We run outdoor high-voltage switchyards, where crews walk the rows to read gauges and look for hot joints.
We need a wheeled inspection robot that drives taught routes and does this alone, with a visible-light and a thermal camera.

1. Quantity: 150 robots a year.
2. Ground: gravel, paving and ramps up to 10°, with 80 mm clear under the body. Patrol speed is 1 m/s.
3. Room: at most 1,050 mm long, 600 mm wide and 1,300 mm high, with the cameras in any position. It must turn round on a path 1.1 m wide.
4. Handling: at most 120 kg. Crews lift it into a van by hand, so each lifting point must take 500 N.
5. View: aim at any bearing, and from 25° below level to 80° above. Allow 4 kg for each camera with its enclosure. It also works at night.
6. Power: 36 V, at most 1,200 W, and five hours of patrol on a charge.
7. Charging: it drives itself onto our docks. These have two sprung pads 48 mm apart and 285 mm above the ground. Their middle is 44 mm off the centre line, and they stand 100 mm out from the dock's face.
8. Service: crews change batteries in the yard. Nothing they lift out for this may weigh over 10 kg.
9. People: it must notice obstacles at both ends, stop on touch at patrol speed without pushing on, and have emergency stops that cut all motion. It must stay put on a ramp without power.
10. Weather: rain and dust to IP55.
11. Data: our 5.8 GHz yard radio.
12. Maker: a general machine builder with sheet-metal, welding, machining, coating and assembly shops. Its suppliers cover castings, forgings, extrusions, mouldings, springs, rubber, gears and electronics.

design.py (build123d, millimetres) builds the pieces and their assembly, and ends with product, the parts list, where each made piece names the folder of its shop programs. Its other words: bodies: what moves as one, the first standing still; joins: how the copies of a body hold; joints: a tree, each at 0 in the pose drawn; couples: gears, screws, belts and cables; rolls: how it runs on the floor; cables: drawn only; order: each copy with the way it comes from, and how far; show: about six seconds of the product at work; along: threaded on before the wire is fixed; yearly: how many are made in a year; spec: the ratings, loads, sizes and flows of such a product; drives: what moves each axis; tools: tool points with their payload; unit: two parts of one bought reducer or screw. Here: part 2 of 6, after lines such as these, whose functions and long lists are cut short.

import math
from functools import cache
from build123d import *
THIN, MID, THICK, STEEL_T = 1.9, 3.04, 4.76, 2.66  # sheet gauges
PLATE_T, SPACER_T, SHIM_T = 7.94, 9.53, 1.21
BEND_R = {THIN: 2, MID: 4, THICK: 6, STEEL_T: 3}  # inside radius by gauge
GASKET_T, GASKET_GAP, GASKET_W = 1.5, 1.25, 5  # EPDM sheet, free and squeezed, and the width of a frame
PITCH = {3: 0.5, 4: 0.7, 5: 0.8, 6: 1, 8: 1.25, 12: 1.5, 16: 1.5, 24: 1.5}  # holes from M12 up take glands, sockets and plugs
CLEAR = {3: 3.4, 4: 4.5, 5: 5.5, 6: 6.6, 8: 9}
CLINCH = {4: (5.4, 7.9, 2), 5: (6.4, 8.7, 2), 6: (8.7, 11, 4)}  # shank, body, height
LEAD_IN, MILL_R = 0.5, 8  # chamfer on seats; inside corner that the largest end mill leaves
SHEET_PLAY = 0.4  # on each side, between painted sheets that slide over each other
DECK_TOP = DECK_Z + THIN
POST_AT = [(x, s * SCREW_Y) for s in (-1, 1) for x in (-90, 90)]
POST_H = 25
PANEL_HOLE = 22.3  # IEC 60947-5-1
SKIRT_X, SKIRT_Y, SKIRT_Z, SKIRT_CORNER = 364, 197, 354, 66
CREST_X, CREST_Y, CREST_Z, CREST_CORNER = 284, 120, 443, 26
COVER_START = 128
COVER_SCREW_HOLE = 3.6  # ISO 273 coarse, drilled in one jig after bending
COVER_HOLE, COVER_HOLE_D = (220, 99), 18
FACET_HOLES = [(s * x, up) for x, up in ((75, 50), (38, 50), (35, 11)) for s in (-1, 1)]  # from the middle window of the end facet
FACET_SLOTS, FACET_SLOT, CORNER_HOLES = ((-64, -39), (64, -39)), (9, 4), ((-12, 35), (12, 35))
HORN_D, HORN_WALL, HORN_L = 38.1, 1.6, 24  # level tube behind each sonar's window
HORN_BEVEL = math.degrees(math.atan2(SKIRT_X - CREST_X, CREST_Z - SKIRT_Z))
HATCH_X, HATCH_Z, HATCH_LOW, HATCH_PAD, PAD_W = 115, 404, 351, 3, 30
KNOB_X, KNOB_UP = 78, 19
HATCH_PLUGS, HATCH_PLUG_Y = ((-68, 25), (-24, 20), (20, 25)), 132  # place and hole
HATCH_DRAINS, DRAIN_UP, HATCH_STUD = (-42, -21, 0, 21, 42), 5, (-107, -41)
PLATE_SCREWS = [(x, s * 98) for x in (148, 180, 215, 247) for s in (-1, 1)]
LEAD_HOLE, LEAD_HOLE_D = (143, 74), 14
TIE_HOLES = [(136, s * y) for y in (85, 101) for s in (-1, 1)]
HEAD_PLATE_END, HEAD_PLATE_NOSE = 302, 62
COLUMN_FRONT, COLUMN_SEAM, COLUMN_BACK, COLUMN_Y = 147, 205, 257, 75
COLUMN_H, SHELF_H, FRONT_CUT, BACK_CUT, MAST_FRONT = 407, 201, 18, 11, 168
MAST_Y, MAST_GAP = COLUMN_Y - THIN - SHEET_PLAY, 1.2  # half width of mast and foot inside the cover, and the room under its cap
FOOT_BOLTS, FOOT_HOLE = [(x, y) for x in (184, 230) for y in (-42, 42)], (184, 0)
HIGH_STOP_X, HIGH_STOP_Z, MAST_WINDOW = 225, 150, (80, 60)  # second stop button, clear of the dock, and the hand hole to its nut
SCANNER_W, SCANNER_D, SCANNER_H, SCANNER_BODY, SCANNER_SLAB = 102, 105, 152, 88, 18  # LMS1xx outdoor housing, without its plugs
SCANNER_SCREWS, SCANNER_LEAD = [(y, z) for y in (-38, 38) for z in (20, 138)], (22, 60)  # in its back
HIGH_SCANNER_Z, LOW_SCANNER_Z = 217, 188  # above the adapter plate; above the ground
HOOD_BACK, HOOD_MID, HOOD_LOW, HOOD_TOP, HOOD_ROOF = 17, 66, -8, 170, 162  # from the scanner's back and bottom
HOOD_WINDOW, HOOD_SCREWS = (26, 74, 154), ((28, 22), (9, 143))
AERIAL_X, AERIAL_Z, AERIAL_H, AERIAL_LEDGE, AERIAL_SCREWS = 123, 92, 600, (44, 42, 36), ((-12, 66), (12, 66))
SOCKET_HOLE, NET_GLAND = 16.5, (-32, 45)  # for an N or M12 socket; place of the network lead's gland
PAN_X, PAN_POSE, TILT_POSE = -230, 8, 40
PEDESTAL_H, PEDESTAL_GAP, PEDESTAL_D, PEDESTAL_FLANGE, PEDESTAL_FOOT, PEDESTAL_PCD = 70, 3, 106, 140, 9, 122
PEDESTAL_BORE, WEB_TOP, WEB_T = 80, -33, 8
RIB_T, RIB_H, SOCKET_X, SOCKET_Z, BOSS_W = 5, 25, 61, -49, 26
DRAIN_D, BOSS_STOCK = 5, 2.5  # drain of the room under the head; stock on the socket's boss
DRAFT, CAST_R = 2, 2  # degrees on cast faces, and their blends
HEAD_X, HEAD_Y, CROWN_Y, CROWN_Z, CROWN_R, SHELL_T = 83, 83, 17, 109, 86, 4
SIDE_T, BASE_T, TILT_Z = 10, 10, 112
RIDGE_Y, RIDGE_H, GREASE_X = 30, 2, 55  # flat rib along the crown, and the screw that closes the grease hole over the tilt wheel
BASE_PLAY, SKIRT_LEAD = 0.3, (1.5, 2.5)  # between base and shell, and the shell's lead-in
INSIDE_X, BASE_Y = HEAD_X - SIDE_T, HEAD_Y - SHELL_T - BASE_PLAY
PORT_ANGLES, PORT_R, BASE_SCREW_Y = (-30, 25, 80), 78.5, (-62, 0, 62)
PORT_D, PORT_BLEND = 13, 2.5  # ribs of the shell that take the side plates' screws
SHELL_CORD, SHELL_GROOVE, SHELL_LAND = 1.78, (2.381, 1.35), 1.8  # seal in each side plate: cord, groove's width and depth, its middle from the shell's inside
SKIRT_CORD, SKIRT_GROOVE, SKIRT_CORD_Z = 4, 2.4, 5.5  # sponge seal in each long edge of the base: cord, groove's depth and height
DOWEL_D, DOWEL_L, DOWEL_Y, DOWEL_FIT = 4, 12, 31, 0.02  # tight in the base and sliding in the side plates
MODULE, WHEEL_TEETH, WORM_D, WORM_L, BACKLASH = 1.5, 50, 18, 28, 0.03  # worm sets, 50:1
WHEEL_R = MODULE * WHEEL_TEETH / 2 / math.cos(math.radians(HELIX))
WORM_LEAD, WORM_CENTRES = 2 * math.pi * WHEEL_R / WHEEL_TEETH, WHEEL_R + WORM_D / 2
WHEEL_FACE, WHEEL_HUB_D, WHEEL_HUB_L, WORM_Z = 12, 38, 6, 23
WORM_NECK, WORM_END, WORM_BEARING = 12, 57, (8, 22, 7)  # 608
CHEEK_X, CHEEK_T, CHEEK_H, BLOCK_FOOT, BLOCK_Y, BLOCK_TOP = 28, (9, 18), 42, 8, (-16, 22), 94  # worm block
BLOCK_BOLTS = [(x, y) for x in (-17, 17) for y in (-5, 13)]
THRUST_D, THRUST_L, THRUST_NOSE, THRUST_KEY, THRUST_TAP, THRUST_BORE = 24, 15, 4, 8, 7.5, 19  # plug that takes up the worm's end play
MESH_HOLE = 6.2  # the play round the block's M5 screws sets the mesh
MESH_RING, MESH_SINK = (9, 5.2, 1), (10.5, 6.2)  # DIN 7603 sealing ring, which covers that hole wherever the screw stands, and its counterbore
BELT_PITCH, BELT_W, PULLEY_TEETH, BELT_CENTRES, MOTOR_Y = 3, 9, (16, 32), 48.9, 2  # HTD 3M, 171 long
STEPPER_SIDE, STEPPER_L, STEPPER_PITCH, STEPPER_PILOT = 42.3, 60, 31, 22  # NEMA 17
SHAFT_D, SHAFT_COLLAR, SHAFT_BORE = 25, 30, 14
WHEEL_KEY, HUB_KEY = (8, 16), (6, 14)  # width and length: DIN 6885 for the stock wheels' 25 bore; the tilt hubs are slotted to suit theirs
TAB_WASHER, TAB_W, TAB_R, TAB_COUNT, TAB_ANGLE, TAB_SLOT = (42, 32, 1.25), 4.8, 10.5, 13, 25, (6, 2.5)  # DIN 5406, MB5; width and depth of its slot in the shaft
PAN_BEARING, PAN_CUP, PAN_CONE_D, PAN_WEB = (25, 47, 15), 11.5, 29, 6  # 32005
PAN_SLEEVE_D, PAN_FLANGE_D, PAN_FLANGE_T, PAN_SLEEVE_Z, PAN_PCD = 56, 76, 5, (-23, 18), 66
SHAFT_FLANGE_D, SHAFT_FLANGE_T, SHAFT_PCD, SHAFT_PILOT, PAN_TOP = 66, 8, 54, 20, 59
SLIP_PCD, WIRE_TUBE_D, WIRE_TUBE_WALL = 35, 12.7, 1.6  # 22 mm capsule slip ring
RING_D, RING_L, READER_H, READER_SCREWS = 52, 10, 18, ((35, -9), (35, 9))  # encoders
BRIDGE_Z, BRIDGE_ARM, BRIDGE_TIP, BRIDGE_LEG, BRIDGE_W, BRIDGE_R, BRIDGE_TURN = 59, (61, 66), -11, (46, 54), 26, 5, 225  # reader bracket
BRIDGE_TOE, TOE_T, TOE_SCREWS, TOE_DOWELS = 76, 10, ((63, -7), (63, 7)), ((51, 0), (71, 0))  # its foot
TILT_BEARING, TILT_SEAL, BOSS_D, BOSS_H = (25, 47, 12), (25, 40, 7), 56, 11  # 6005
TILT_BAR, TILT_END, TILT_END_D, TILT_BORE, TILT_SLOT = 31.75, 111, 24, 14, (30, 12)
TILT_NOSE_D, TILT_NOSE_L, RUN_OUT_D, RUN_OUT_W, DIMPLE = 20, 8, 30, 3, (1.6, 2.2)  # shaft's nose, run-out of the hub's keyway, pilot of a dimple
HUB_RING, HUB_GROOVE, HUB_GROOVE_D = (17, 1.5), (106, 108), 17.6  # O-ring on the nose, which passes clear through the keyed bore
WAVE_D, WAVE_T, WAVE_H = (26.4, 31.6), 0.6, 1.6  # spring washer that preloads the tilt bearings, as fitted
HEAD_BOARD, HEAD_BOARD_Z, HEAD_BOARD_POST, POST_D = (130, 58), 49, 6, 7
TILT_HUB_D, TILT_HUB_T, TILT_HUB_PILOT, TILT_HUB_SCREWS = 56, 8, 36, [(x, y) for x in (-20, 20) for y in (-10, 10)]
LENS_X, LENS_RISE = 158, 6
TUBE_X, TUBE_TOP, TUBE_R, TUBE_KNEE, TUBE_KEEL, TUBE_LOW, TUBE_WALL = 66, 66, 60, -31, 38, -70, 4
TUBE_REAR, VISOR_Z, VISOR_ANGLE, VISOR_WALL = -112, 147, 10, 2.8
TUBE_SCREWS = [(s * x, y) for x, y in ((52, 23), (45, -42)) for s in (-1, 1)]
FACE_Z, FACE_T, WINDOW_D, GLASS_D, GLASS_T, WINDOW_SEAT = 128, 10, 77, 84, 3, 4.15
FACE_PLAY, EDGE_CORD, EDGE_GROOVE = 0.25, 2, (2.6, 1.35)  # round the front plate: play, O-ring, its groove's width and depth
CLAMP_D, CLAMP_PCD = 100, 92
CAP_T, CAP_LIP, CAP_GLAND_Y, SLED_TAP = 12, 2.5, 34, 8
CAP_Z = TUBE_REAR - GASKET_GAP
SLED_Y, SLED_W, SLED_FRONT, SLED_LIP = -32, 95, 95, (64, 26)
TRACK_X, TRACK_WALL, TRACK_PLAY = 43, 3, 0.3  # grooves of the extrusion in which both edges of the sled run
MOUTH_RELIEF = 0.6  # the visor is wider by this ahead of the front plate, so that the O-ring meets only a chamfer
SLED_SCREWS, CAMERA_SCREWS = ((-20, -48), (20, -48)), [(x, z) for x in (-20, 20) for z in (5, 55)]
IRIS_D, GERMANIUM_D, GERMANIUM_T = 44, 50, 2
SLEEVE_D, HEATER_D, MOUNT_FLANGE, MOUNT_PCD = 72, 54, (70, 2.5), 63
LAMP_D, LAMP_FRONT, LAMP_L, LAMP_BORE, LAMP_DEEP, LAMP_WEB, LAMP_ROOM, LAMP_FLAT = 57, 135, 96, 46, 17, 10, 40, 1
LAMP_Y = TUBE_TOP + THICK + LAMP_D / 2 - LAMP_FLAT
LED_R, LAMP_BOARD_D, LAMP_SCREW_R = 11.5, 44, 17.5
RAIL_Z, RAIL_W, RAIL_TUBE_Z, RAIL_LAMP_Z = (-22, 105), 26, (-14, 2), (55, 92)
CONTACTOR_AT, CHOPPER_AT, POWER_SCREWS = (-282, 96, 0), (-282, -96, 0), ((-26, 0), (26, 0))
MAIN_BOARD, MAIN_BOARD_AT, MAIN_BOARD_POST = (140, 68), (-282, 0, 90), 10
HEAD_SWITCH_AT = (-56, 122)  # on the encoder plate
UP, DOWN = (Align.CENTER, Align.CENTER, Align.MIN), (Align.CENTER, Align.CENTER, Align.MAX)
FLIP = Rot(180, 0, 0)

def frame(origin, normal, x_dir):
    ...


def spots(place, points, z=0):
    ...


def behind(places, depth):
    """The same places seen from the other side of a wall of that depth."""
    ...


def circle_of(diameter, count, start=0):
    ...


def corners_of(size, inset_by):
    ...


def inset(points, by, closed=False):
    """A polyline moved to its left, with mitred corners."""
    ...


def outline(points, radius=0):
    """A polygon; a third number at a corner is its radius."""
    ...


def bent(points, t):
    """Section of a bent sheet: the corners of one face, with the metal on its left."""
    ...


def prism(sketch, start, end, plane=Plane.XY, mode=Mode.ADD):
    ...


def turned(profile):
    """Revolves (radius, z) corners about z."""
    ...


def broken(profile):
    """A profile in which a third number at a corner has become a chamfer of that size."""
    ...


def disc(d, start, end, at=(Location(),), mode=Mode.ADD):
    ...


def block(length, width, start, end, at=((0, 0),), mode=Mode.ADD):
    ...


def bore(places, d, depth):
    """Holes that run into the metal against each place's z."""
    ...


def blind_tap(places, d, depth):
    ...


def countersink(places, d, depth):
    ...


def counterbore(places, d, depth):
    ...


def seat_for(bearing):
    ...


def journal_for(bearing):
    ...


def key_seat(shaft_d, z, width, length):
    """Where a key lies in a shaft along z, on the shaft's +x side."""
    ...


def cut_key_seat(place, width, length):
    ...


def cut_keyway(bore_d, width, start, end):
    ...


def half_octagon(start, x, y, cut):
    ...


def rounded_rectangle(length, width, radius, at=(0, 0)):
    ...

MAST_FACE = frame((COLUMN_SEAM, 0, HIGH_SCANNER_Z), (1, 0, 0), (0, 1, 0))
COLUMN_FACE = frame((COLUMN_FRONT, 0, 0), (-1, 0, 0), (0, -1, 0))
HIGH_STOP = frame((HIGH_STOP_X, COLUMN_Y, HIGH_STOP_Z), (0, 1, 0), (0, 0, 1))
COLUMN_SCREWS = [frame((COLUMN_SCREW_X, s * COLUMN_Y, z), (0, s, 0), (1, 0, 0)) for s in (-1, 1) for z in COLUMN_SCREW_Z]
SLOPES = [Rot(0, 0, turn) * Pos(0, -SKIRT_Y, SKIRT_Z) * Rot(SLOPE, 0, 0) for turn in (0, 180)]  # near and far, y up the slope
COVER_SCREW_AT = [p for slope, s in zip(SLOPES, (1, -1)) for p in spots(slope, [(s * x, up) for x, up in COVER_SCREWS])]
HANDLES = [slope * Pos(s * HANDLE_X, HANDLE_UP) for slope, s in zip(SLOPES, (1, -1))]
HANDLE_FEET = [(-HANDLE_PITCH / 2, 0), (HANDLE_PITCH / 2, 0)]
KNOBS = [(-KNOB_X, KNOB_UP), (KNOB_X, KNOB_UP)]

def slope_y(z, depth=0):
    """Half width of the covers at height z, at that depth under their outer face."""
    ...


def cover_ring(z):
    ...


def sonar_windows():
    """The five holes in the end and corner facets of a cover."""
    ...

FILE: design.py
@cache
def make_end_cover():
    windows, horn_r = sonar_windows(), HORN_D / 2 - HORN_WALL
    with BuildSketch() as slots:
        with Locations(*FACET_SLOTS):
            SlotOverall(*FACET_SLOT, rotation=90)
    with BuildSketch() as mouth:
        Ellipse(horn_r, horn_r / math.cos(math.radians(HORN_BEVEL)))
    with BuildPart() as form:
        loft([Face(Wire.make_polygon(cover_ring(z))) for z in (SKIRT_Z, CREST_Z)], ruled=True)
        fillet([e for e in form.edges() if SKIRT_Z + 1 < e.center().Z < CREST_Z - 1 and e.center().X > COVER_START + 1], BEND_R[MID] + MID)
    with BuildPart() as cover:
        thicken([f for f in form.faces() if 0.1 < f.normal_at().Z < 0.9], amount=-MID)
        for window in windows:
            prism(mouth.sketch, -MID, 0, Plane(window), Mode.SUBTRACT)
        bore(spots(windows[2], FACET_HOLES) + spots(windows[0], CORNER_HOLES) + spots(windows[4], CORNER_HOLES), CLEAR[3], MID)
        prism(slots.sketch, -MID, 0, Plane(windows[2]), Mode.SUBTRACT)
        bore([slope * Pos(s * COVER_HOLE[0], COVER_HOLE[1]) for slope, s in zip(SLOPES, (1, -1))], COVER_HOLE_D, MID)
        bore(COVER_SCREW_AT, COVER_SCREW_HOLE, MID)
        bore([p for handle in HANDLES for p in spots(handle, HANDLE_FEET)], CLINCH[5][0], MID)
    return cover.part


@cache
def make_sonar_horn():
    with BuildPart() as horn:
        disc(HORN_D, -HORN_L, HORN_D)
        disc(HORN_D - 2 * HORN_WALL, -HORN_L, HORN_D, mode=Mode.SUBTRACT)
        split(bisect_by=Plane(Rot(-HORN_BEVEL, 0, 0)), keep=Keep.BOTTOM)
    return horn.part


@cache
def make_hatch_sill():
    ledge = DECK_TOP + POST_H + THIN
    with BuildPart() as sill:
        prism(bent([(POST_AT[0][1] + 8, ledge), (-slope_y(ledge), ledge), (-SKIRT_Y, SKIRT_Z)], THIN), 1 - COVER_START, COVER_START - 1, Plane.YZ)
        bore(spots(Location(), POST_AT[:2], ledge), CLEAR[4], THIN)
        bore(spots(SLOPES[0], KNOBS), CLINCH[6][0], THIN)
        bore(spots(SLOPES[0], [(s * (HATCH_X + 6), KNOB_UP) for s in (-1, 1)]), 5.2, THIN)  # drains
    return sill.part


HATCH_LIFT = HATCH_PAD - 0.5 + THIN  # the rubber strip is squeezed by 0.5


@cache
def make_hatch_strip():
    with BuildPart() as strip:
        prism(rounded_rectangle(2 * HATCH_X - 6, PAD_W - 8, 3), 0, HATCH_PAD)
        bore(spots(Location(), [(x, 0) for x, _ in KNOBS], HATCH_PAD), 7, HATCH_PAD)
    return strip.part


@cache
def make_hatch():
    half = [(slope_y(z, -HATCH_LIFT), z) for z in (HATCH_LOW, HATCH_Z)]
    with BuildPart() as hatch:
        prism(bent(half + [(-y, z) for y, z in half[::-1]], THIN), -HATCH_X, HATCH_X, Plane.YZ)
        fillet([e for e in hatch.edges() if e.length < THIN + 0.01 and e.center().Z < HATCH_LOW + 1], 4)
        for slope in SLOPES:
            bore(spots(slope, KNOBS, HATCH_LIFT), CLEAR[6], THIN)
            bore(spots(slope, [(x, DRAIN_UP - 3) for x in HATCH_DRAINS], HATCH_LIFT), 3.2, THIN)
        for x, d in HATCH_PLUGS:
            bore([Pos(x, HATCH_PLUG_Y, HATCH_Z)], d, THIN)
        bore([Pos(*HATCH_STUD, HATCH_Z)], CLINCH[5][0], THIN)
    return hatch.part


def adapter_plate(corners):
    with BuildPart() as plate:
        prism(outline(corners, 2), -PLATE_T, 0)
        countersink(spots(Location(), PLATE_SCREWS), 5, PLATE_T)
        bore(spots(Location(), [(LEAD_HOLE[0], s * LEAD_HOLE[1]) for s in (-1, 1)]), LEAD_HOLE_D, PLATE_T)
        bore(spots(Location(), TIE_HOLES), CLEAR[4], PLATE_T)
    return plate.part


@cache
def make_head_plate():
    shoulder = CREST_X - CREST_CORNER + 2
    half = [(COVER_START, -CREST_Y), (shoulder, -CREST_Y), (HEAD_PLATE_END, -HEAD_PLATE_NOSE)]
    with BuildPart() as plate:
        add(adapter_plate(half + [(x, -y) for x, y in half[::-1]]))
        bore(spots(Pos(-PAN_X, 0), circle_of(PEDESTAL_PCD, 4, 45)), CLEAR[6], PLATE_T)
    return plate.part


@cache
def make_column_plate():
    with BuildPart() as plate:
        add(adapter_plate(half_octagon(COVER_START, CREST_X, CREST_Y, CREST_CORNER)))
        bore(spots(Location(), FOOT_BOLTS), CLEAR[6], PLATE_T)
        bore([Pos(*FOOT_HOLE)], LEAD_HOLE_D + 0.5, PLATE_T)
    return plate.part


# ---------------------------------------------------------------- Column; z runs up from its adapter plate

def column_path(x, cut):
    """Plan of one shell, from the seam round to the seam, with the inside on its left."""
    s = 1 if x > COLUMN_SEAM else -1
    half = [(COLUMN_SEAM, -s * COLUMN_Y), (x - s * cut, -s * COLUMN_Y), (x, s * (cut - COLUMN_Y))]
    return half + [(u, -v) for u, v in half[::-1]]


def column_cap(x, cut):
    path = column_path(x, cut)
    with BuildPart() as cap:
        prism(outline([(*path[0], 0), *path[1:5], (*path[5], 0)], BEND_R[THIN] + THIN), -THIN, 0)
    return cap.part


@cache
def make_column_foot():
    inner = inset(column_path(COLUMN_BACK, BACK_CUT), THIN)
    half = [(MAST_FRONT, -MAST_Y), (COLUMN_SEAM, -MAST_Y, 0), (*inner[0], 0), *inner[1:3]]
    with BuildPart() as foot:
        prism(outline(half + [(x, -y, *radius) for x, y, *radius in half[::-1]], BEND_R[THIN]), 0, THICK)
        bore(spots(Location(), FOOT_BOLTS, THICK), CLINCH[6][0], THICK)
        bore([Pos(*FOOT_HOLE, THICK)], LEAD_HOLE_D, THICK)
    return foot.part


@cache
def make_mast():
    with BuildPart() as mast:
        prism(bent([(MAST_FRONT, -MAST_Y), (COLUMN_SEAM, -MAST_Y), (COLUMN_SEAM, MAST_Y), (MAST_FRONT, MAST_Y)], MID), THICK, COLUMN_H - THIN - MAST_GAP)
        bore([p * Pos(0, 0, -THIN - SHEET_PLAY) for p in COLUMN_SCREWS], CLINCH[4][0], MID)
        bore(spots(MAST_FACE, SCANNER_SCREWS), CLEAR[5], MID)
        bore([MAST_FACE * Pos(*SCANNER_LEAD)], LEAD_HOLE_D, MID)
        prism(rounded_rectangle(*MAST_WINDOW, 15, (0, HIGH_STOP_Z - HIGH_SCANNER_Z)), -MID, 0, Plane(MAST_FACE), Mode.SUBTRACT)
    return mast.part


@cache
def make_column_back():
    with BuildPart() as back:
        prism(bent(column_path(COLUMN_BACK, BACK_CUT), THIN), 0, SHELF_H - THIN)
        bore([HIGH_STOP], PANEL_HOLE, THIN)
    return back.part


@cache
def make_column_shelf():
    return column_cap(COLUMN_BACK, BACK_CUT)


@cache
def make_column_cover():
    with BuildPart() as cover:
        prism(bent(column_path(COLUMN_FRONT, FRONT_CUT), THIN), 0, COLUMN_H - THIN)
        bore(COLUMN_SCREWS, CLEAR[4], THIN)
        bore(spots(COLUMN_FACE, AERIAL_SCREWS), CLINCH[4][0], THIN)
        bore([COLUMN_FACE * Pos(-NET_GLAND[0], NET_GLAND[1])], 12.3, THIN)
    return cover.part


@cache
def make_column_cap():
    return column_cap(COLUMN_FRONT, FRONT_CUT)


@cache
def make_aerial_bracket():
    width, reach, drop = AERIAL_LEDGE
    with BuildPart() as bracket:
        prism(bent([(COLUMN_FRONT, AERIAL_Z - drop), (COLUMN_FRONT, AERIAL_Z), (COLUMN_FRONT - reach, AERIAL_Z)], THICK), -width / 2, width / 2, Plane.XZ)
        chamfer(bracket.edges().filter_by(Axis.Z).group_by(Axis.X)[0], 8)
        bore([Pos(AERIAL_X, 0, AERIAL_Z)], SOCKET_HOLE, THICK)
        bore(spots(COLUMN_FACE, AERIAL_SCREWS, THICK), CLEAR[4], THICK)
    return bracket.part


# Round a scanner, y runs up from its bottom and z forward from its back
SCANNER_PLAN = Plane(origin=(0, 0, 0), x_dir=(0, 0, 1), z_dir=(0, 1, 0))
HOOD_X = SCANNER_W / 2 + SHEET_PLAY
HOOD_SCREW_AT = [frame((s * (HOOD_X + THIN), y, z), (s, 0, 0), (0, 1, 0)) for s in (-1, 1) for z, y in HOOD_SCREWS]


def nose_sketch(start, middle, half_width):
    with BuildSketch() as nose:
        with BuildLine():
            Polyline((middle, half_width), (start, half_width), (start, -half_width), (middle, -half_width))
            ThreePointArc((middle, -half_width), (middle + half_width, 0), (middle, half_width))
        make_face()
    return nose.sketch


@cache
def make_scanner_spacer():
    with BuildPart() as spacer:
        prism(rounded_rectangle(SCANNER_W - 2, SCANNER_H - 2, 5, (0, SCANNER_H / 2)), 0, SPACER_T)
        prism(rounded_rectangle(70, 84, 10, (0, SCANNER_H / 2)), 0, SPACER_T, mode=Mode.SUBTRACT)
        bore(spots(Location(), SCANNER_SCREWS, SPACER_T), 7, SPACER_T)
    return spacer.part


@cache
def make_scanner_hood():
    post, sill, lintel = HOOD_WINDOW
    across, reach = Plane(origin=(0, 0, 0), x_dir=(0, 0, 1), z_dir=(-1, 0, 0)), SCANNER_W
    with BuildPart() as hood:
        prism(nose_sketch(1, HOOD_MID, HOOD_X + THIN), HOOD_LOW, HOOD_TOP, SCANNER_PLAN)
        prism(nose_sketch(0, HOOD_MID, HOOD_X), HOOD_LOW, HOOD_TOP, SCANNER_PLAN, Mode.SUBTRACT)
        prism(outline([(post, sill, 12), (2 * reach, sill), (2 * reach, lintel), (post, lintel, 18)]), -reach, reach, across, Mode.SUBTRACT)
        prism(outline([(0, HOOD_LOW), (HOOD_BACK, HOOD_LOW), (HOOD_BACK, HOOD_SCREWS[1][1] - 8, 3), (0, HOOD_SCREWS[1][1] - 8)]), -reach, reach, across, Mode.SUBTRACT)
        bore(HOOD_SCREW_AT, CLEAR[4], THIN)
    return hood.part


@cache
def make_hood_roof():
    with BuildPart() as roof:
        prism(nose_sketch(1, HOOD_MID, HOOD_X), HOOD_ROOF - THIN, HOOD_ROOF, SCANNER_PLAN)
    return roof.part


# ---------------------------------------------------------------- Pan-tilt unit

PEDESTAL_SOCKET = frame((SOCKET_X, 0, SOCKET_Z), (1, 0, 0), (0, 1, 0))
PEDESTAL_DRAIN = frame((0, PEDESTAL_D / 2, WEB_TOP + DRAIN_D / 2 - 0.5), (0, 1, 0), (1, 0, 0))
WEB_LOW = WEB_TOP - WEB_T


def boss_face():
    """What is milled off the socket's boss, from just over the flange."""
    low, side = PEDESTAL_FOOT - PEDESTAL_H - SOCKET_Z + 0.8, 2 * BOSS_W - 4
    return rounded_rectangle(side, BOSS_W + 4, MILL_R + 0.5, (0, low + BOSS_W / 2 + 2))


def pedestal_skin(stock=0):
    """The outside as cast, with that stock on the top and the underside."""
    foot, lean = PEDESTAL_FOOT - PEDESTAL_H, math.tan(math.radians(DRAFT))
    neck, rim, top = PEDESTAL_D / 2, PEDESTAL_FLANGE / 2, stock - PEDESTAL_GAP
    with BuildPart() as skin:
        turned([(0, -PEDESTAL_H - stock), *[(rim - stock * lean, -PEDESTAL_H - stock)] * bool(stock), (rim, -PEDESTAL_H), (rim - PEDESTAL_FOOT * lean, foot, CAST_R), (neck, foot), (neck - (top - foot) * lean, top), (0, top)])
        for k in range(8):
            sections = [Plane(Rot(0, 0, 22.5 + 45 * k) * Pos((neck - 3 + tip) / 2, 0, z)) * Face.make_rect(tip - neck + 3, RIB_T - 2 * (z - foot) * lean)
                        for tip, z in ((rim - 5, foot), (neck - 1.5, foot + RIB_H))]
            loft(sections)
        loft([Plane(Pos(neck, 0, z)) * Face.make_rect(2 * (SOCKET_X + BOSS_STOCK - neck - (z - foot) * lean), BOSS_W - 2 * (z - foot) * lean) for z in (foot, SOCKET_Z + BOSS_W / 2)])
        roots = [skin.faces().filter_by(GeomType.CONE).sort_by(SortBy.AREA)[-1], *skin.faces().filter_by(Plane.XY).filter_by_position(Axis.Z, foot - 1, foot + 1)]
        fillet([e for e in skin.edges() if e.center().Z < foot + RIB_H + 1 and math.hypot(e.center().X, e.center().Y) < rim - 4 and any(e in face.edges() for face in roots)], CAST_R)
    return skin.part


def pedestal_profile():
    """The turned faces, as a ring."""
    room, hole, rim = PEDESTAL_BORE / 2, SHAFT_PILOT / 2, PEDESTAL_FLANGE / 2
    return broken([(room, -PEDESTAL_H, 1), (rim, -PEDESTAL_H), (rim, -PEDESTAL_GAP), (room, -PEDESTAL_GAP, 1), (room, WEB_TOP), (hole, WEB_TOP, LEAD_IN), (hole, WEB_LOW), (room, WEB_LOW)])


@cache
def make_pedestal():
    with BuildPart() as pedestal:
        add(pedestal_skin())
        revolve(Plane.XZ * outline([(r + (r == PEDESTAL_FLANGE / 2), z) for r, z in pedestal_profile()]), axis=Axis.Z, mode=Mode.INTERSECT)
        bore(spots(Location(), circle_of(PEDESTAL_PCD, 4, 45), PEDESTAL_FOOT - PEDESTAL_H), CLEAR[6], PEDESTAL_FOOT)
        bore(spots(Location(), circle_of(SHAFT_PCD, 4, 45), WEB_TOP), CLEAR[5], WEB_T)
        bore(spots(Location(), circle_of(SLIP_PCD, 3), WEB_TOP), 4, WEB_T)
        prism(boss_face(), 0, 2 * BOSS_STOCK, Plane(PEDESTAL_SOCKET), Mode.SUBTRACT)
        bore([PEDESTAL_DRAIN], DRAIN_D, (PEDESTAL_D - PEDESTAL_BORE) / 2 + 2)
        bore([PEDESTAL_SOCKET], 16, SOCKET_X - PEDESTAL_BORE / 2 + 2)  # M16 x 1.5 for an M12 panel socket
    return pedestal.part


PAN_WHEEL_Z = PAN_WEB + PAN_BEARING[2]
WHEEL_L = WHEEL_HUB_L + WHEEL_FACE
PAN_KEY = key_seat(SHAFT_D, PAN_WHEEL_Z + WHEEL_L / 2, *WHEEL_KEY)
PAN_NUT_Z = PAN_WHEEL_Z + WHEEL_L + RING_L
TAB_SEAT = frame((SHAFT_D / 2 - TAB_SLOT[1], 0, PAN_TOP), (1, 0, 0), (0, 0, 1)), TAB_SLOT[0], 2 * (PAN_TOP - PAN_NUT_Z + 3)


def pan_shaft_profile():
    seat, collar, plate, pilot, hole = SHAFT_D / 2 - 0.01, -PAN_BEARING[2], WEB_TOP + SHAFT_FLANGE_T, SHAFT_PILOT / 2 - 0.02, SHAFT_BORE / 2
    relief = [(seat, PAN_NUT_Z - 3.5), (11.3, PAN_NUT_Z - 3.5), (11.3, PAN_NUT_Z - 0.5), (seat, PAN_NUT_Z - 0.5)]
    return broken([(hole, WEB_TOP - 4), (pilot, WEB_TOP - 4, LEAD_IN), (pilot, WEB_TOP), (SHAFT_FLANGE_D / 2, WEB_TOP, LEAD_IN), (SHAFT_FLANGE_D / 2, plate, LEAD_IN),
                   (SHAFT_COLLAR / 2, plate), (SHAFT_COLLAR / 2, collar, LEAD_IN), (seat, collar), *relief, (seat, PAN_TOP, 1), (hole, PAN_TOP)])


@cache
def make_pan_shaft():
    with BuildPart() as shaft:
        turned(pan_shaft_profile())
        cut_key_seat(*PAN_KEY)
        cut_key_seat(*TAB_SEAT)
        bore(spots(Location(), circle_of(SHAFT_PCD, 4, 45), WEB_TOP + SHAFT_FLANGE_T), 5, SHAFT_FLANGE_T)
    return shaft.part


def pan_spacer_profile():
    """Between the cones. It is faced to suit its pair for 0.02 of preload, so that the nut clamps cones, wheel and ring hard."""
    hole, outer = SHAFT_D / 2 + 0.05, PAN_CONE_D / 2
    return broken([(outer, 0), (outer, PAN_WEB, 0.2), (hole, PAN_WEB, 0.2), (hole, 0)])


@cache
def make_pan_spacer():
    with BuildPart() as spacer:
        turned(pan_spacer_profile())
    return spacer.part


def pan_sleeve_profile():
    outer, seat, (low, high) = PAN_SLEEVE_D / 2 - 0.02, seat_for(PAN_BEARING) / 2, PAN_SLEEVE_Z
    return broken([(seat, low, 1), (outer, low, LEAD_IN), (outer, -PAN_FLANGE_T), (PAN_FLANGE_D / 2, -PAN_FLANGE_T, LEAD_IN), (PAN_FLANGE_D / 2, 0), (outer, 0), (outer, high, 1),
                   (seat, high, LEAD_IN), (seat, PAN_WEB), (seat - 3, PAN_WEB), (seat - 3, 0), (seat, 0)])


@cache
def make_pan_sleeve():
    with BuildPart() as sleeve:
        turned(pan_sleeve_profile())
        bore(spots(Location(), circle_of(PAN_PCD, 4)), CLEAR[4], PAN_FLANGE_T)
    return sleeve.part


# A worm block stands on z = 0, with the worm along x and its wheel toward -y
PAN_BLOCK = Pos(0, WORM_CENTRES, BASE_T)
TILT_BLOCK = Pos(WORM_CENTRES, TILT_Z) * Rot(0, 0, -90)  # on the inner face of the drive plate
WORM_AXIS = frame((0, 0, WORM_Z), (1, 0, 0), (0, -1, 0))
MOTOR_AXIS = frame((CHEEK_X, MOTOR_Y, WORM_Z + math.sqrt(BELT_CENTRES ** 2 - MOTOR_Y ** 2)), (1, 0, 0), (0, 0, -1))
WORM_SEAT, CHEEK_OUT, CHEEK_BACK = CHEEK_X + WORM_BEARING[2], CHEEK_X + CHEEK_T[0], CHEEK_X + CHEEK_T[1]
THRUST_MOUTH = WORM_AXIS * FLIP * Pos(0, 0, CHEEK_BACK)  # the worm goes in here with its bearings
THRUST_DRILL = CHEEK_BACK - WORM_SEAT - 0.5
STEPPER_SCREWS = corners_of((STEPPER_PITCH, STEPPER_PITCH), 0)
READER_BRIDGE = Rot(0, 0, BRIDGE_TURN)
SIDE_PLATES = [frame((s * INSIDE_X, 0, 0), (-s, 0, 0), (0, -s, 0)) for s in (1, -1)]  # drive plate, encoder plate; z inward
TILT_READER = Pos(0, TILT_Z, BOSS_H) * Rot(0, 0, 90)
HEAD_BOARD_HOLES = [(x, y + HEAD_BOARD_Z) for x, y in corners_of(HEAD_BOARD, 5)]
PORT_RIBS = [Pos(s * CROWN_Y, CROWN_Z) * Rot(0, 0, 90 + s * (a - 90)) * Pos(PORT_R, 0) for s in (-1, 1) for a in PORT_ANGLES]  # x outward
PORTS = [(rib.position.X, rib.position.Y) for rib in PORT_RIBS]
MESH_SCREWS = {"pan": behind(spots(PAN_BLOCK, BLOCK_BOLTS), BASE_T), "tilt": behind(spots(TILT_BLOCK, BLOCK_BOLTS), SIDE_T)}
BASE_EDGE = [(y, BASE_T / 2 + 2) for y in BASE_SCREW_Y]
DOWELS = [(s * DOWEL_Y, BASE_T / 2) for s in (-1, 1)]
DOWEL_HOLE = DOWEL_L / 2 + 0.5
GREASE_HOLE = Pos(GREASE_X, 0, CROWN_Z + CROWN_R + RIDGE_H)
HEAD_SWITCH, SWITCH_TAP = Pos(*HEAD_SWITCH_AT) * Rot(0, 0, 90), 6

@cache
def make_head_base():
    top = Pos(0, 0, BASE_T)
    with BuildPart() as base:
        block(2 * INSIDE_X, 2 * BASE_Y, 0, BASE_T)
        chamfer(base.edges().group_by(Axis.Z)[-1], LEAD_IN)
        bore([top], PAN_SLEEVE_D, BASE_T)
        bore(spots(top, circle_of(PAN_PCD, 4)) + spots(READER_BRIDGE * top, TOE_SCREWS), 4, BASE_T)
        bore(spots(READER_BRIDGE * top, TOE_DOWELS), DOWEL_D - DOWEL_FIT, DOWEL_HOLE)
        bore(MESH_SCREWS["pan"], MESH_HOLE, BASE_T)
        bore(MESH_SCREWS["pan"], *MESH_SINK)
        block(2 * INSIDE_X, 2 * SKIRT_GROOVE, SKIRT_CORD_Z - SKIRT_CORD / 2, SKIRT_CORD_Z + SKIRT_CORD / 2, [(0, -BASE_Y), (0, BASE_Y)], Mode.SUBTRACT)
        for plate in SIDE_PLATES:
            blind_tap(behind(spots(plate, BASE_EDGE), 0), 4, 12)
            bore(behind(spots(plate, DOWELS), 0), DOWEL_D - DOWEL_FIT, DOWEL_HOLE)
    return base.part


def head_outline(by=0):
    with BuildSketch() as shape:
        with Locations((0, CROWN_Z)):
            SlotCenterToCenter(2 * CROWN_Y, 2 * (CROWN_R - by))
        Rectangle(2 * (HEAD_Y - by), CROWN_Z, align=(Align.CENTER, Align.MIN))
        fillet(shape.vertices().filter_by_position(Axis.Y, 1, CROWN_Z - 1), MILL_R + by)
    return shape.sketch


def head_room(by=0):
    """The shell's inside, grown that far into its wall and ribs."""
    with BuildSketch() as room:
        add(head_outline(SHELL_T - by))
        plain = room.vertices()
        with Locations(*[rib * Pos(PORT_D / 2, 0) for rib in PORT_RIBS]):
            SlotCenterToCenter(PORT_D, PORT_D - 2 * by, mode=Mode.SUBTRACT)
        fillet([v for v in room.vertices() if all(v.distance_to(old) > 0.01 for old in plain)
                and math.hypot(abs(v.X) - CROWN_Y, v.Y - CROWN_Z) > CROWN_R - SHELL_T - 1], PORT_BLEND + by)
    return room.sketch


def shell_seal_line():
    """From skirt to skirt over the crown, inboard of every screw."""
    return Wire(head_room(SHELL_LAND).edges().filter_by_position(Axis.Y, 1, 2 * CROWN_Z))


def shell_section():
    inside, (wide, high) = HEAD_Y - SHELL_T, SKIRT_LEAD
    with BuildSketch() as section:
        add(head_outline())
        with Locations((0, CROWN_Z + CROWN_R)):
            Trapezoid(2 * (RIDGE_Y + 2 * RIDGE_H), 2 * RIDGE_H, 45)
        add(head_room(), mode=Mode.SUBTRACT)
        add(outline([(-inside - wide, 0), (inside + wide, 0), (inside, high), (-inside, high)]), mode=Mode.SUBTRACT)
    return section.sketch


@cache
def make_head_shell():
    with BuildPart() as shell:
        prism(shell_section(), -INSIDE_X, INSIDE_X, Plane.YZ)
        bore([GREASE_HOLE], 4, RIDGE_H + SHELL_T)
        for plate in SIDE_PLATES:
            blind_tap(behind(spots(plate, PORTS), 0), 4, 12)
    return shell.part


SIDE_EDGE_R, TILT_BOSS = 2, Pos(0, TILT_Z, BOSS_H)


def side_plate():
    groove = head_room(SHELL_LAND + SHELL_GROOVE[0] / 2) - head_room(SHELL_LAND - SHELL_GROOVE[0] / 2)
    with BuildPart() as plate:
        prism(head_outline(), -SIDE_T, 0)
        fillet(plate.edges().group_by(Axis.Z)[0].filter_by_position(Axis.Y, 1, 2 * CROWN_Z), SIDE_EDGE_R)
        prism(groove, -SHELL_GROOVE[1], 0, mode=Mode.SUBTRACT)
        disc(BOSS_D, 0, BOSS_H, [Pos(0, TILT_Z)])
        bore([TILT_BOSS], seat_for(TILT_BEARING), TILT_BEARING[2])
        bore([TILT_BOSS], TILT_SEAL[1], BOSS_H + SIDE_T)
        with Locations(TILT_BOSS):
            Cone(TILT_BEARING[1] / 2 - LEAD_IN, TILT_BEARING[1] / 2 + LEAD_IN, 2 * LEAD_IN, align=DOWN, mode=Mode.SUBTRACT)
        countersink(behind(spots(Location(), PORTS + BASE_EDGE), SIDE_T), 4, SIDE_T)
        bore(spots(Location(), DOWELS), DOWEL_D + DOWEL_FIT, DOWEL_HOLE)
    return plate.part


@cache
def make_drive_plate():
    with BuildPart() as plate:
        add(side_plate())
        bore(MESH_SCREWS["tilt"], MESH_HOLE, SIDE_T)
        bore(MESH_SCREWS["tilt"], *MESH_SINK)
    return plate.part


def reader_pad():
    with BuildSketch() as pad:
        Circle(BOSS_D / 2)
        RectangleRounded(28, 42, 4, align=(Align.CENTER, Align.MIN))
        fillet([v for v in pad.vertices() if abs(abs(v.X) - 14) < 1e-3 and v.Y < 30], MILL_R)
    return pad.sketch


@cache
def make_encoder_plate():
    with BuildPart() as plate:
        prism(Pos(0, TILT_Z) * reader_pad(), 0, BOSS_H)
        bore([TILT_BOSS], BOSS_D - 2, BOSS_H)
        add(side_plate())
        blind_tap(spots(TILT_READER, READER_SCREWS), 3, 8)
        blind_tap(spots(HEAD_SWITCH, POWER_SCREWS), 4, SWITCH_TAP)
        disc(POST_D, 0, HEAD_BOARD_POST, spots(Location(), HEAD_BOARD_HOLES))
        blind_tap(spots(Location(), HEAD_BOARD_HOLES, HEAD_BOARD_POST), 3, 8)
    return plate.part


def worm_block_outline():
    return outline([(-CHEEK_BACK, 0), (CHEEK_OUT, 0), (CHEEK_OUT, BLOCK_TOP), (CHEEK_X, BLOCK_TOP), (CHEEK_X, BLOCK_FOOT, MILL_R), (-CHEEK_X, BLOCK_FOOT, MILL_R), (-CHEEK_X, CHEEK_H), (-CHEEK_BACK, CHEEK_H)])


def motor_slots():
    """NEMA 17 face; the slots tension the belt."""
    with BuildSketch() as slots:
        SlotCenterToCenter(2, STEPPER_PILOT + 0.4)
        with Locations(*STEPPER_SCREWS):
            SlotCenterToCenter(2, CLEAR[3])
    return slots.sketch


@cache
def make_worm_block():
    with BuildPart() as carrier:
        prism(worm_block_outline(), -BLOCK_Y[1], -BLOCK_Y[0], Plane.XZ)
        bore([THRUST_MOUTH], THRUST_BORE, CHEEK_BACK + CHEEK_OUT)
        bore([THRUST_MOUTH], seat_for(WORM_BEARING), CHEEK_BACK + WORM_SEAT)
        bore([THRUST_MOUTH], THRUST_D - PITCH[THRUST_D], THRUST_DRILL)
        bore([THRUST_MOUTH], THRUST_D, THRUST_TAP)
        prism(motor_slots(), 0, CHEEK_T[0], Plane(MOTOR_AXIS), Mode.SUBTRACT)
        bore(spots(Location(), BLOCK_BOLTS, BLOCK_FOOT), 5, BLOCK_FOOT)
    return carrier.part


def thrust_plug_profile():
    """Its rim bears on the outer ring alone. It is run in until the worm has no end play, and locked by its nut."""
    nose, crest, hole = WORM_BEARING[1] / 2 - 0.1, THRUST_D / 2, THRUST_KEY / 2
    return broken([(THRUST_BORE / 2, 0), (nose, 0), (nose, THRUST_NOSE), (crest, THRUST_NOSE + crest - nose), (crest, THRUST_L), (hole, THRUST_L), (hole, 2), (THRUST_BORE / 2, 2)])


@cache
def make_thrust_plug():
    with BuildPart() as plug:
        turned(thrust_plug_profile())
        hexagon(THRUST_KEY + 0.1, 0, THRUST_L, Mode.SUBTRACT)
    return plug.part


def worm_profile(stock=0):
    """With that much left on the journals for grinding."""
    journal, end, neck, tip = journal_for(WORM_BEARING) / 2 + stock, WORM_BEARING[0] / 2 - 0.01 + stock, WORM_NECK / 2, WORM_D / 2 + MODULE
    return broken([(0, -WORM_SEAT), (journal, -WORM_SEAT, LEAD_IN + stock), (journal, -CHEEK_X), (neck, -CHEEK_X), (neck, -WORM_L / 2), (tip, -WORM_L / 2, 3), (tip, WORM_L / 2, 3),
                   (neck, WORM_L / 2), (neck, CHEEK_X), (journal, CHEEK_X), (journal, WORM_SEAT), (end, WORM_SEAT + 2), (end, WORM_END, LEAD_IN + stock), (0, WORM_END)])


FLANK = math.tan(math.radians(20))
WORM_ROOT = WORM_D / 2 - 1.25 * MODULE
WORM_GROOVE = WORM_LEAD / 2 + BACKLASH - 2.5 * MODULE * FLANK  # width at the root


@cache
def make_worm():
    mouth = WORM_GROOVE / 2 + 2.5 * MODULE * FLANK
    groove = Plane.XZ * outline([(WORM_ROOT, -WORM_GROOVE / 2), (WORM_ROOT + 2.5 * MODULE, -mouth), (WORM_ROOT + 2.5 * MODULE, mouth), (WORM_ROOT, WORM_GROOVE / 2)])
    with BuildPart() as turn:
        sweep(groove, path=Edge.make_helix(WORM_LEAD, WORM_LEAD, WORM_D / 2), is_frenet=True)
    with BuildPart() as worm:
        turned(worm_profile())
        for k in range(-4, 3):
            add(Pos(0, 0, (k + 0.5) * WORM_LEAD) * turn.part, mode=Mode.SUBTRACT)
    return worm.part


def tooth_gap(height):
    """The gap that the worm's thread rolls out of the wheel, on the +x axis, that far from the middle of the rim."""
    def flank(depth, side, rolled=True):
        reach = WORM_D / 2 + depth
        r = math.hypot(reach, height)
        along = side * (WORM_LEAD / 4 + BACKLASH / 2 - (r - WORM_D / 2) * FLANK) + WORM_LEAD * math.atan2(height, reach) / math.tau
        slope = side * FLANK * reach / r + WORM_LEAD * height / (math.tau * r ** 2)
        contact = rolled * depth / slope
        return Vector(WHEEL_R - depth, contact, height).rotate(Axis.Z, math.degrees((along - contact) / WHEEL_R))

    root, mouth = math.sqrt((WORM_D / 2 + 1.2 * MODULE) ** 2 - height ** 2) - WORM_D / 2, -1.3 * MODULE
    depths = (root - 0.2 * MODULE, (root + mouth) / 2, mouth)
    with BuildLine() as gap:
        for side in (-1, 1):
            Spline(*[flank(depth, side) for depth in depths])
        Polyline(flank(depths[0], -1), flank(root, -1, False), flank(root, 1, False), flank(depths[0], 1))
        Line(flank(mouth, -1), flank(mouth, 1))
    return Face(gap.wire())


@cache
def make_worm_wheel():
    """A stock wheel, hobbed with a throat: each tooth wraps the worm and bears on it along a line."""
    hole, rim, middle = SHAFT_D / 2, WHEEL_R + 1.25 * MODULE, WHEEL_HUB_L + WHEEL_FACE / 2
    sections = [Pos(0, 0, middle) * tooth_gap(k * (WHEEL_FACE / 4 + 0.05)) for k in range(-2, 3)]
    with BuildPart() as gap:
        loft(sections)
    with BuildPart() as wheel:
        turned(broken([(hole, 0, LEAD_IN), (WHEEL_HUB_D / 2, 0, LEAD_IN), (WHEEL_HUB_D / 2, WHEEL_HUB_L), (rim, WHEEL_HUB_L), (rim, WHEEL_L), (hole, WHEEL_L, LEAD_IN)]))
        with Locations((0, 0, middle)):
            Torus(WORM_CENTRES, WORM_D / 2 - MODULE, mode=Mode.SUBTRACT)
        with PolarLocations(0, WHEEL_TEETH):
            add(gap.part, mode=Mode.SUBTRACT)
        cut_keyway(SHAFT_D, WHEEL_KEY[0], 0, WHEEL_L)
    return wheel.part


WIRE_TUBE_HOLE, WIRE_TUBE_Z = WIRE_TUBE_D + 0.3, (WEB_LOW + 3, BRIDGE_ARM[1] + 1)


def reader_bracket_outline():
    """Foot, leg, the reader's pad, and an arm over the shaft that steadies the wire tube."""
    (inner, outer), (under, top), toe, pad = BRIDGE_LEG, BRIDGE_ARM, BASE_T + TOE_T, RING_D / 2
    return outline([(inner, BASE_T), (BRIDGE_TOE, BASE_T), (BRIDGE_TOE, toe), (outer, toe, BRIDGE_R), (outer, top, BRIDGE_R), (BRIDGE_TIP, top), (BRIDGE_TIP, under),
                    (pad - BRIDGE_R, under, BRIDGE_R), (pad, BRIDGE_Z), (inner, BRIDGE_Z, BRIDGE_R)])


@cache
def make_reader_bracket():
    with BuildPart() as bracket:
        prism(reader_bracket_outline(), -BRIDGE_W / 2, BRIDGE_W / 2, Plane.XZ)
        disc(WIRE_TUBE_HOLE, *BRIDGE_ARM, mode=Mode.SUBTRACT)
        bore(spots(Location(), READER_SCREWS, BRIDGE_ARM[1]), 3, BRIDGE_ARM[1] - BRIDGE_Z)
        bore(spots(Location(), TOE_SCREWS, BASE_T + TOE_T), CLEAR[4], TOE_T)
        bore(behind(spots(Location(), TOE_DOWELS, BASE_T), 0), DOWEL_D + DOWEL_FIT, DOWEL_HOLE)
    return bracket.part


@cache
def make_wire_tube():
    with BuildPart() as tube:
        disc(WIRE_TUBE_D, *WIRE_TUBE_Z)
        disc(WIRE_TUBE_D - 2 * WIRE_TUBE_WALL, *WIRE_TUBE_Z, mode=Mode.SUBTRACT)
    return tube.part


# Along the tilt shaft, z runs from the middle of the head toward the drive plate
TILT_BEARING_X = INSIDE_X - BOSS_H
TILT_HUB_X = LENS_X - TUBE_X
TILT_KEYS = [key_seat(SHAFT_D, TILT_BEARING_X - WHEEL_L / 2, *WHEEL_KEY)] + [key_seat(TILT_END_D, s * TILT_HUB_X, *HUB_KEY) for s in (-1, 1)]
TILT_WINDOW = frame((0, 0, -30), (-1, 0, 0), (0, 0, 1))
TILT_COLLAR, TILT_SHOULDER = (WAVE_H + RING_L - TILT_BEARING_X, TILT_BEARING_X - WHEEL_L), TILT_END - TILT_NOSE_L


def beside_key(d, z):
    """Where the two cone-point screws of a hub cross that diameter."""
    return [Rot(0, 0, turn) * frame((d / 2, 0, z), (1, 0, 0), (0, 0, 1)) for turn in (-45, 45)]


DIMPLES = [place for s in (-1, 1) for place in beside_key(TILT_END_D, s * (TILT_HUB_X - TILT_HUB_T / 2))]
CONE_D, CONE_L, CONE_TIP = 4, 16, 0.5  # ISO 4027: thread, length, radius of the tip


def tilt_shaft_profile():
    end, nose, seat, collar, step = TILT_END_D / 2 - 0.01, TILT_NOSE_D / 2 - 0.02, SHAFT_D / 2 - 0.005, TILT_BAR / 2, TILT_HUB_X - TILT_HUB_T
    groove = [(nose, HUB_GROOVE[0]), *[(HUB_GROOVE_D / 2, z) for z in HUB_GROOVE], (nose, HUB_GROOVE[1])]
    ramp = [(seat, step - 2), (end, step)]  # leads the seal's lip on
    tip = [*ramp, (end, TILT_SHOULDER, 0.3), (nose, TILT_SHOULDER), *groove, (nose, TILT_END, 1), (TILT_BORE / 2, TILT_END, LEAD_IN)]
    left, right = TILT_COLLAR
    return broken([(r, -z, *edge) for r, z, *edge in tip[::-1]] + [(seat, left), (collar, left), (collar, right), (seat, right)] + tip)


@cache
def make_tilt_shaft():
    with BuildSketch() as window:
        SlotOverall(*TILT_SLOT)
    with BuildPart() as shaft:
        turned(tilt_shaft_profile())
        for seat in TILT_KEYS:
            cut_key_seat(*seat)
        prism(window.sketch, 0, TILT_BAR, Plane(TILT_WINDOW), Mode.SUBTRACT)  # the camera leads enter here
        bore(DIMPLES, *DIMPLE)
        with Locations(*DIMPLES):
            Cone(0, CONE_D / 2, CONE_D / 2, align=DOWN, mode=Mode.SUBTRACT)
    return shaft.part


HUB_SCREWS = [(y, x) for x, y in TILT_HUB_SCREWS]
HUB_PINCH, HUB_SHOULDER = beside_key(TILT_HUB_D, -TILT_HUB_T / 2), TILT_SHOULDER - TILT_HUB_X


def tilt_hub_profile():
    hole, land, pilot, end = TILT_END_D / 2, TILT_NOSE_D / 2, TILT_HUB_PILOT / 2 - 0.03, TILT_END - TILT_HUB_X
    run_out = [(RUN_OUT_D / 2, HUB_SHOULDER), (RUN_OUT_D / 2, HUB_SHOULDER - RUN_OUT_W), (hole, HUB_SHOULDER - RUN_OUT_W)]
    return broken([(hole, -TILT_HUB_T, LEAD_IN), (TILT_HUB_D / 2, -TILT_HUB_T, LEAD_IN), (TILT_HUB_D / 2, 0), (pilot, 0), (pilot, end, 1), (land, end),
                   (land, HUB_SHOULDER + 1.5), (land + LEAD_IN, HUB_SHOULDER), *run_out])


@cache
def make_tilt_hub():
    with BuildPart() as hub:
        turned(tilt_hub_profile())
        cut_keyway(TILT_END_D, 6, -TILT_HUB_T, HUB_SHOULDER - RUN_OUT_W)  # slotted into the run-out groove
        countersink(behind(spots(Location(), HUB_SCREWS), TILT_HUB_T), 4, TILT_HUB_T)
        bore(HUB_PINCH, CONE_D, (TILT_HUB_D - TILT_NOSE_D) / 2)
    return hub.part


# ---------------------------------------------------------------- Camera housings

def tube_outline(by=0, corner=4):
    """The housings' section, that far inside their skin."""
    corners = inset([(TUBE_KEEL, TUBE_LOW), (TUBE_X, TUBE_KNEE), (TUBE_X, TUBE_TOP), (-TUBE_X, TUBE_TOP), (-TUBE_X, TUBE_KNEE), (-TUBE_KEEL, TUBE_LOW)], by, True)
    return outline([(*p, TUBE_R - by if p[1] > 0 else corner) for p in corners])


TUBE_PAD = 8  # wall at the hub's seat and under the lamp


def tube_section():
    with BuildSketch() as room:
        add(tube_outline(TUBE_WALL, 3))
        with Locations((-TUBE_X, -LENS_RISE - 2), (TUBE_X, -LENS_RISE - 2)):
            RectangleRounded(2 * TUBE_PAD, 34, 2, mode=Mode.SUBTRACT)
        with Locations((0, TUBE_TOP)):
            RectangleRounded(12, 2 * TUBE_PAD, 2, mode=Mode.SUBTRACT)
        for x, y in TUBE_SCREWS:  # screw ports
            with Locations(Pos(x, y) * Rot(0, 0, math.degrees(math.atan2(y, x))) * Pos(6, 0)):
                SlotCenterToCenter(12, 9, mode=Mode.SUBTRACT)
    with BuildSketch() as section:
        add(tube_outline())
        add(room.sketch, mode=Mode.SUBTRACT)
    return section.sketch


def tube_extrusion():
    """The section with the sled's two tracks, which stand on the lower screw ports."""
    back, low, high = SLED_W / 2 + TRACK_PLAY, SLED_Y - MID, SLED_Y + TRACK_PLAY
    root = TUBE_SCREWS[-1][1] - TRACK_WALL
    track = [(TRACK_X, root), (back + TRACK_WALL, root), (back + TRACK_WALL, high + TRACK_WALL, 2), (TRACK_X, high + TRACK_WALL, 1), (TRACK_X, high, 0.5), (back, high), (back, low), (TRACK_X, low, 0.5)]
    with BuildSketch() as section:
        add(outline(track))
        mirror(about=Plane.YZ)
        add(tube_section())
    return section.sketch


def visor_mouth():
    return tube_outline(VISOR_WALL - MOUTH_RELIEF, MILL_R + MOUTH_RELIEF)


def hub_seat(side):
    """The tilt hub on the housing of that side, its key upward."""
    return frame((-side * TUBE_X, -LENS_RISE, 0), (side, 0, 0), (0, 1, 0))


FACE_SEAT = FACE_Z - FACE_T
RAIL_TOP = frame((0, TUBE_TOP + THICK, 0), (0, 1, 0), (0, 0, 1))
RAIL_TUBE_SCREWS, RAIL_LAMP_SCREWS = [spots(RAIL_TOP, [(z, 0) for z in places]) for places in (RAIL_TUBE_Z, RAIL_LAMP_Z)]


def camera_tube(side):
    with BuildPart() as mouth:
        prism(visor_mouth(), FACE_Z - MOUTH_RELIEF, VISOR_Z + 20)
        chamfer(mouth.edges().group_by(Axis.Z)[0], 2 * MOUTH_RELIEF)
    with BuildPart() as tube:
        prism(tube_extrusion(), TUBE_REAR, VISOR_Z + 20)
        split(bisect_by=Plane(Pos(0, 0, VISOR_Z) * Rot(VISOR_ANGLE, 0, 0)), keep=Keep.BOTTOM)
        prism(tube_outline(VISOR_WALL, MILL_R), FACE_SEAT, VISOR_Z + 20, mode=Mode.SUBTRACT)
        add(mouth.part, mode=Mode.SUBTRACT)
        blind_tap(spots(Location(), TUBE_SCREWS, FACE_SEAT) + behind(spots(Location(), TUBE_SCREWS, TUBE_REAR), 0), 4, 12)
        bore(behind([hub_seat(side)], 0), TILT_HUB_PILOT, TUBE_PAD)
        bore(behind(spots(hub_seat(side), HUB_SCREWS), 0), 4, TUBE_PAD)
        if side < 0:
            bore([p * Pos(0, 0, -THICK) for p in RAIL_TUBE_SCREWS], 4, TUBE_PAD)
    return tube.part


@cache
def make_zoom_tube():
    return camera_tube(-1)


@cache
def make_thermal_tube():
    return camera_tube(1)


CLAMP_SCREWS = circle_of(CLAMP_PCD, 4)


EDGE_GROOVE_Z = FACE_Z - 3.5  # its middle, clear of the glass's seat


def front_outline(by=0):
    return tube_outline(VISOR_WALL + FACE_PLAY + by, MILL_R - by)


@cache
def make_front_plate():
    with BuildPart() as plate:
        prism(front_outline(), FACE_SEAT, FACE_Z)
        prism(tube_outline() - front_outline(EDGE_GROOVE[1]), EDGE_GROOVE_Z - EDGE_GROOVE[0] / 2, EDGE_GROOVE_Z + EDGE_GROOVE[0] / 2, mode=Mode.SUBTRACT)
        disc(WINDOW_D, FACE_SEAT, FACE_Z, mode=Mode.SUBTRACT)
        disc(GLASS_D + 0.3, FACE_SEAT, FACE_SEAT + WINDOW_SEAT, mode=Mode.SUBTRACT)
        bore(spots(Location(), TUBE_SCREWS, FACE_Z), CLEAR[4], FACE_T)
        blind_tap(behind(spots(Location(), CLAMP_SCREWS, FACE_SEAT), 0), 3, 5.5)
    return plate.part


@cache
def make_window_clamp():
    with BuildPart() as clamp:
        disc(CLAMP_D + 1, -THIN, 0)
        bore([Location()], WINDOW_D, THIN)
        bore(spots(Location(), CLAMP_SCREWS), CLEAR[3], THIN)
    return clamp.part


GERMANIUM_Z, SLEEVE_Z, MOUNT_TAP = 2, -6, 8.5  # from the front plate's back
GERMANIUM_SEAT = GERMANIUM_Z + GERMANIUM_T + WINDOW_SEAT - GLASS_T
MOUNT_BACK, MOUNT_SCREWS = SLEEVE_Z - MOUNT_FLANGE[1], circle_of(MOUNT_PCD, 3, 30)


def isolating_ring_profile():
    nose, front, seat = WINDOW_D / 2 - 0.2, FACE_T - 2, GERMANIUM_D / 2 + 0.1
    return broken([(seat, SLEEVE_Z, LEAD_IN), (SLEEVE_D / 2, SLEEVE_Z), (SLEEVE_D / 2, 0), (GLASS_D / 2, 0), (GLASS_D / 2, GLASS_T), (nose, GLASS_T), (nose, front, LEAD_IN),
                   (IRIS_D / 2, front, 1.5), (IRIS_D / 2, GERMANIUM_SEAT), (seat, GERMANIUM_SEAT)])


@cache
def make_isolating_ring():
    with BuildPart() as ring:
        turned(isolating_ring_profile())
        blind_tap(behind(spots(Location(), MOUNT_SCREWS, SLEEVE_Z), 0), 3, MOUNT_TAP)
    return ring.part


def heater_mount_profile():
    hole, seat, rim = IRIS_D / 2 + 0.5, GERMANIUM_D / 2, MOUNT_FLANGE[0] / 2
    return broken([(hole, MOUNT_BACK - 11), (HEATER_D / 2, MOUNT_BACK - 11, LEAD_IN), (HEATER_D / 2, MOUNT_BACK), (rim, MOUNT_BACK), (rim, SLEEVE_Z), (seat, SLEEVE_Z),
                   (seat, GERMANIUM_Z, LEAD_IN), (hole, GERMANIUM_Z)])


@cache
def make_heater_mount():
    with BuildPart() as mount:
        turned(heater_mount_profile())
        bore(spots(Location(), MOUNT_SCREWS, SLEEVE_Z), CLEAR[3], MOUNT_FLANGE[1])
    return mount.part


@cache
def make_cap_gasket():
    with BuildPart() as gasket:
        prism(tube_section(), -GASKET_T, 0)
        bore(spots(Location(), TUBE_SCREWS), CLEAR[4], GASKET_T)
    return gasket.part


CAP_EDGE = 2


def cap_outline():
    return tube_outline(-CAP_LIP, 6)


@cache
def make_rear_cap():
    with BuildPart() as cap:
        prism(cap_outline(), -CAP_T, 0)
        chamfer(cap.edges().group_by(Axis.Z)[0], CAP_EDGE)
        counterbore(behind(spots(Location(), TUBE_SCREWS), CAP_T), 4, CAP_T)
        blind_tap(spots(Location(), SLED_SCREWS), 4, SLED_TAP)
        bore([Pos(0, CAP_GLAND_Y)], 12, CAP_T)  # M12 x 1.5 for a gland or a vent
    return cap.part


SLED_BED = frame((0, SLED_Y, 0), (0, 1, 0), (-1, 0, 0))


@cache
def make_camera_sled():
    """Its lip is bent a degree further than it sits, which presses the nose onto the tracks."""
    knee, (lip_w, lip_h) = CAP_Z + BEND_R[MID] + MID, SLED_LIP
    half = [(lip_w / 2, knee), (SLED_W / 2, knee + lip_h), (SLED_W / 2, SLED_FRONT, 4)]
    with BuildPart() as sled:
        prism(outline(broken(half + [(-x, *rest) for x, *rest in half[::-1]])), -MID, 0, Plane(SLED_BED))
        prism(bent([(SLED_Y - lip_h, CAP_Z), (SLED_Y, CAP_Z), (SLED_Y, knee + 1)], MID), -lip_w / 2, lip_w / 2, Plane.YZ)
        bore(spots(SLED_BED, CAMERA_SCREWS), CLEAR[4], MID)
        bore(spots(Location(), SLED_SCREWS, CAP_Z + MID), CLEAR[4], MID)
    return sled.part


@cache
def make_lamp_rail():
    with BuildPart() as rail:
        prism(rounded_rectangle(RAIL_Z[1] - RAIL_Z[0], RAIL_W, 4, (sum(RAIL_Z) / 2, 0)), -THICK, 0, Plane(RAIL_TOP))
        bore(RAIL_TUBE_SCREWS, CLEAR[4], THICK)
        countersink(behind(RAIL_LAMP_SCREWS, THICK), 4, THICK)
    return rail.part


LAMP = Pos(0, LAMP_Y, LAMP_FRONT)  # z = 0 is the lamp's front
LAMP_GLASS = (48, 2.5, 3)  # diameter, thickness, depth of its seat
LAMP_SCREWS = circle_of(2 * LAMP_SCREW_R, 3, 120)
LEDS = circle_of(2 * LED_R, 3, 60)


def lamp_body_profile():
    seat, room = LAMP_GLASS[0] / 2 + 0.1, LAMP_ROOM / 2
    return broken([(room, -LAMP_L, LEAD_IN), (LAMP_D / 2, -LAMP_L), (LAMP_D / 2, 0, 1), (seat, 0), (seat, -LAMP_GLASS[2]), (LAMP_BORE / 2, -LAMP_GLASS[2]), (LAMP_BORE / 2, -LAMP_DEEP),
                   (4, -LAMP_DEEP), (4, -LAMP_DEEP - LAMP_WEB), (room, -LAMP_DEEP - LAMP_WEB)])


@cache
def make_lamp_body():
    with BuildPart() as body:
        turned(lamp_body_profile())
        block(LAMP_D, 2 * LAMP_FLAT, -LAMP_L, 0, [(0, -LAMP_D / 2)], Mode.SUBTRACT)
        bore(spots(Location(), LAMP_SCREWS, -LAMP_DEEP), 3, LAMP_WEB)
        bore(behind([LAMP.inverse() * p for p in RAIL_LAMP_SCREWS], 0), 4, LAMP_D / 2 - LAMP_ROOM / 2)
    return body.part


def lamp_cap_profile():
    spigot = LAMP_ROOM / 2 - 0.03
    return broken([(6, -4), (LAMP_D / 2 - LAMP_FLAT - 0.5, -4, 1.5), (LAMP_D / 2 - LAMP_FLAT - 0.5, 0), (spigot, 0), (spigot, 8, LEAD_IN), (6, 8)])


@cache
def make_lamp_cap():
    with BuildPart() as cap:
        turned(lamp_cap_profile())
    return cap.part


# ---------------------------------------------------------------- Circuit boards, bare

BOARD_T = 1.6


def circuit_board(size, inset_by):
    with BuildPart() as board:
        prism(rounded_rectangle(*size, 3), 0, BOARD_T)
        bore(spots(Location(), corners_of(size, inset_by), BOARD_T), 3.2, BOARD_T)
    return board.part


@cache
def make_chassis_board():
    return circuit_board(MAIN_BOARD, 6)


@cache
def make_head_board():
    return circuit_board(HEAD_BOARD, 5)
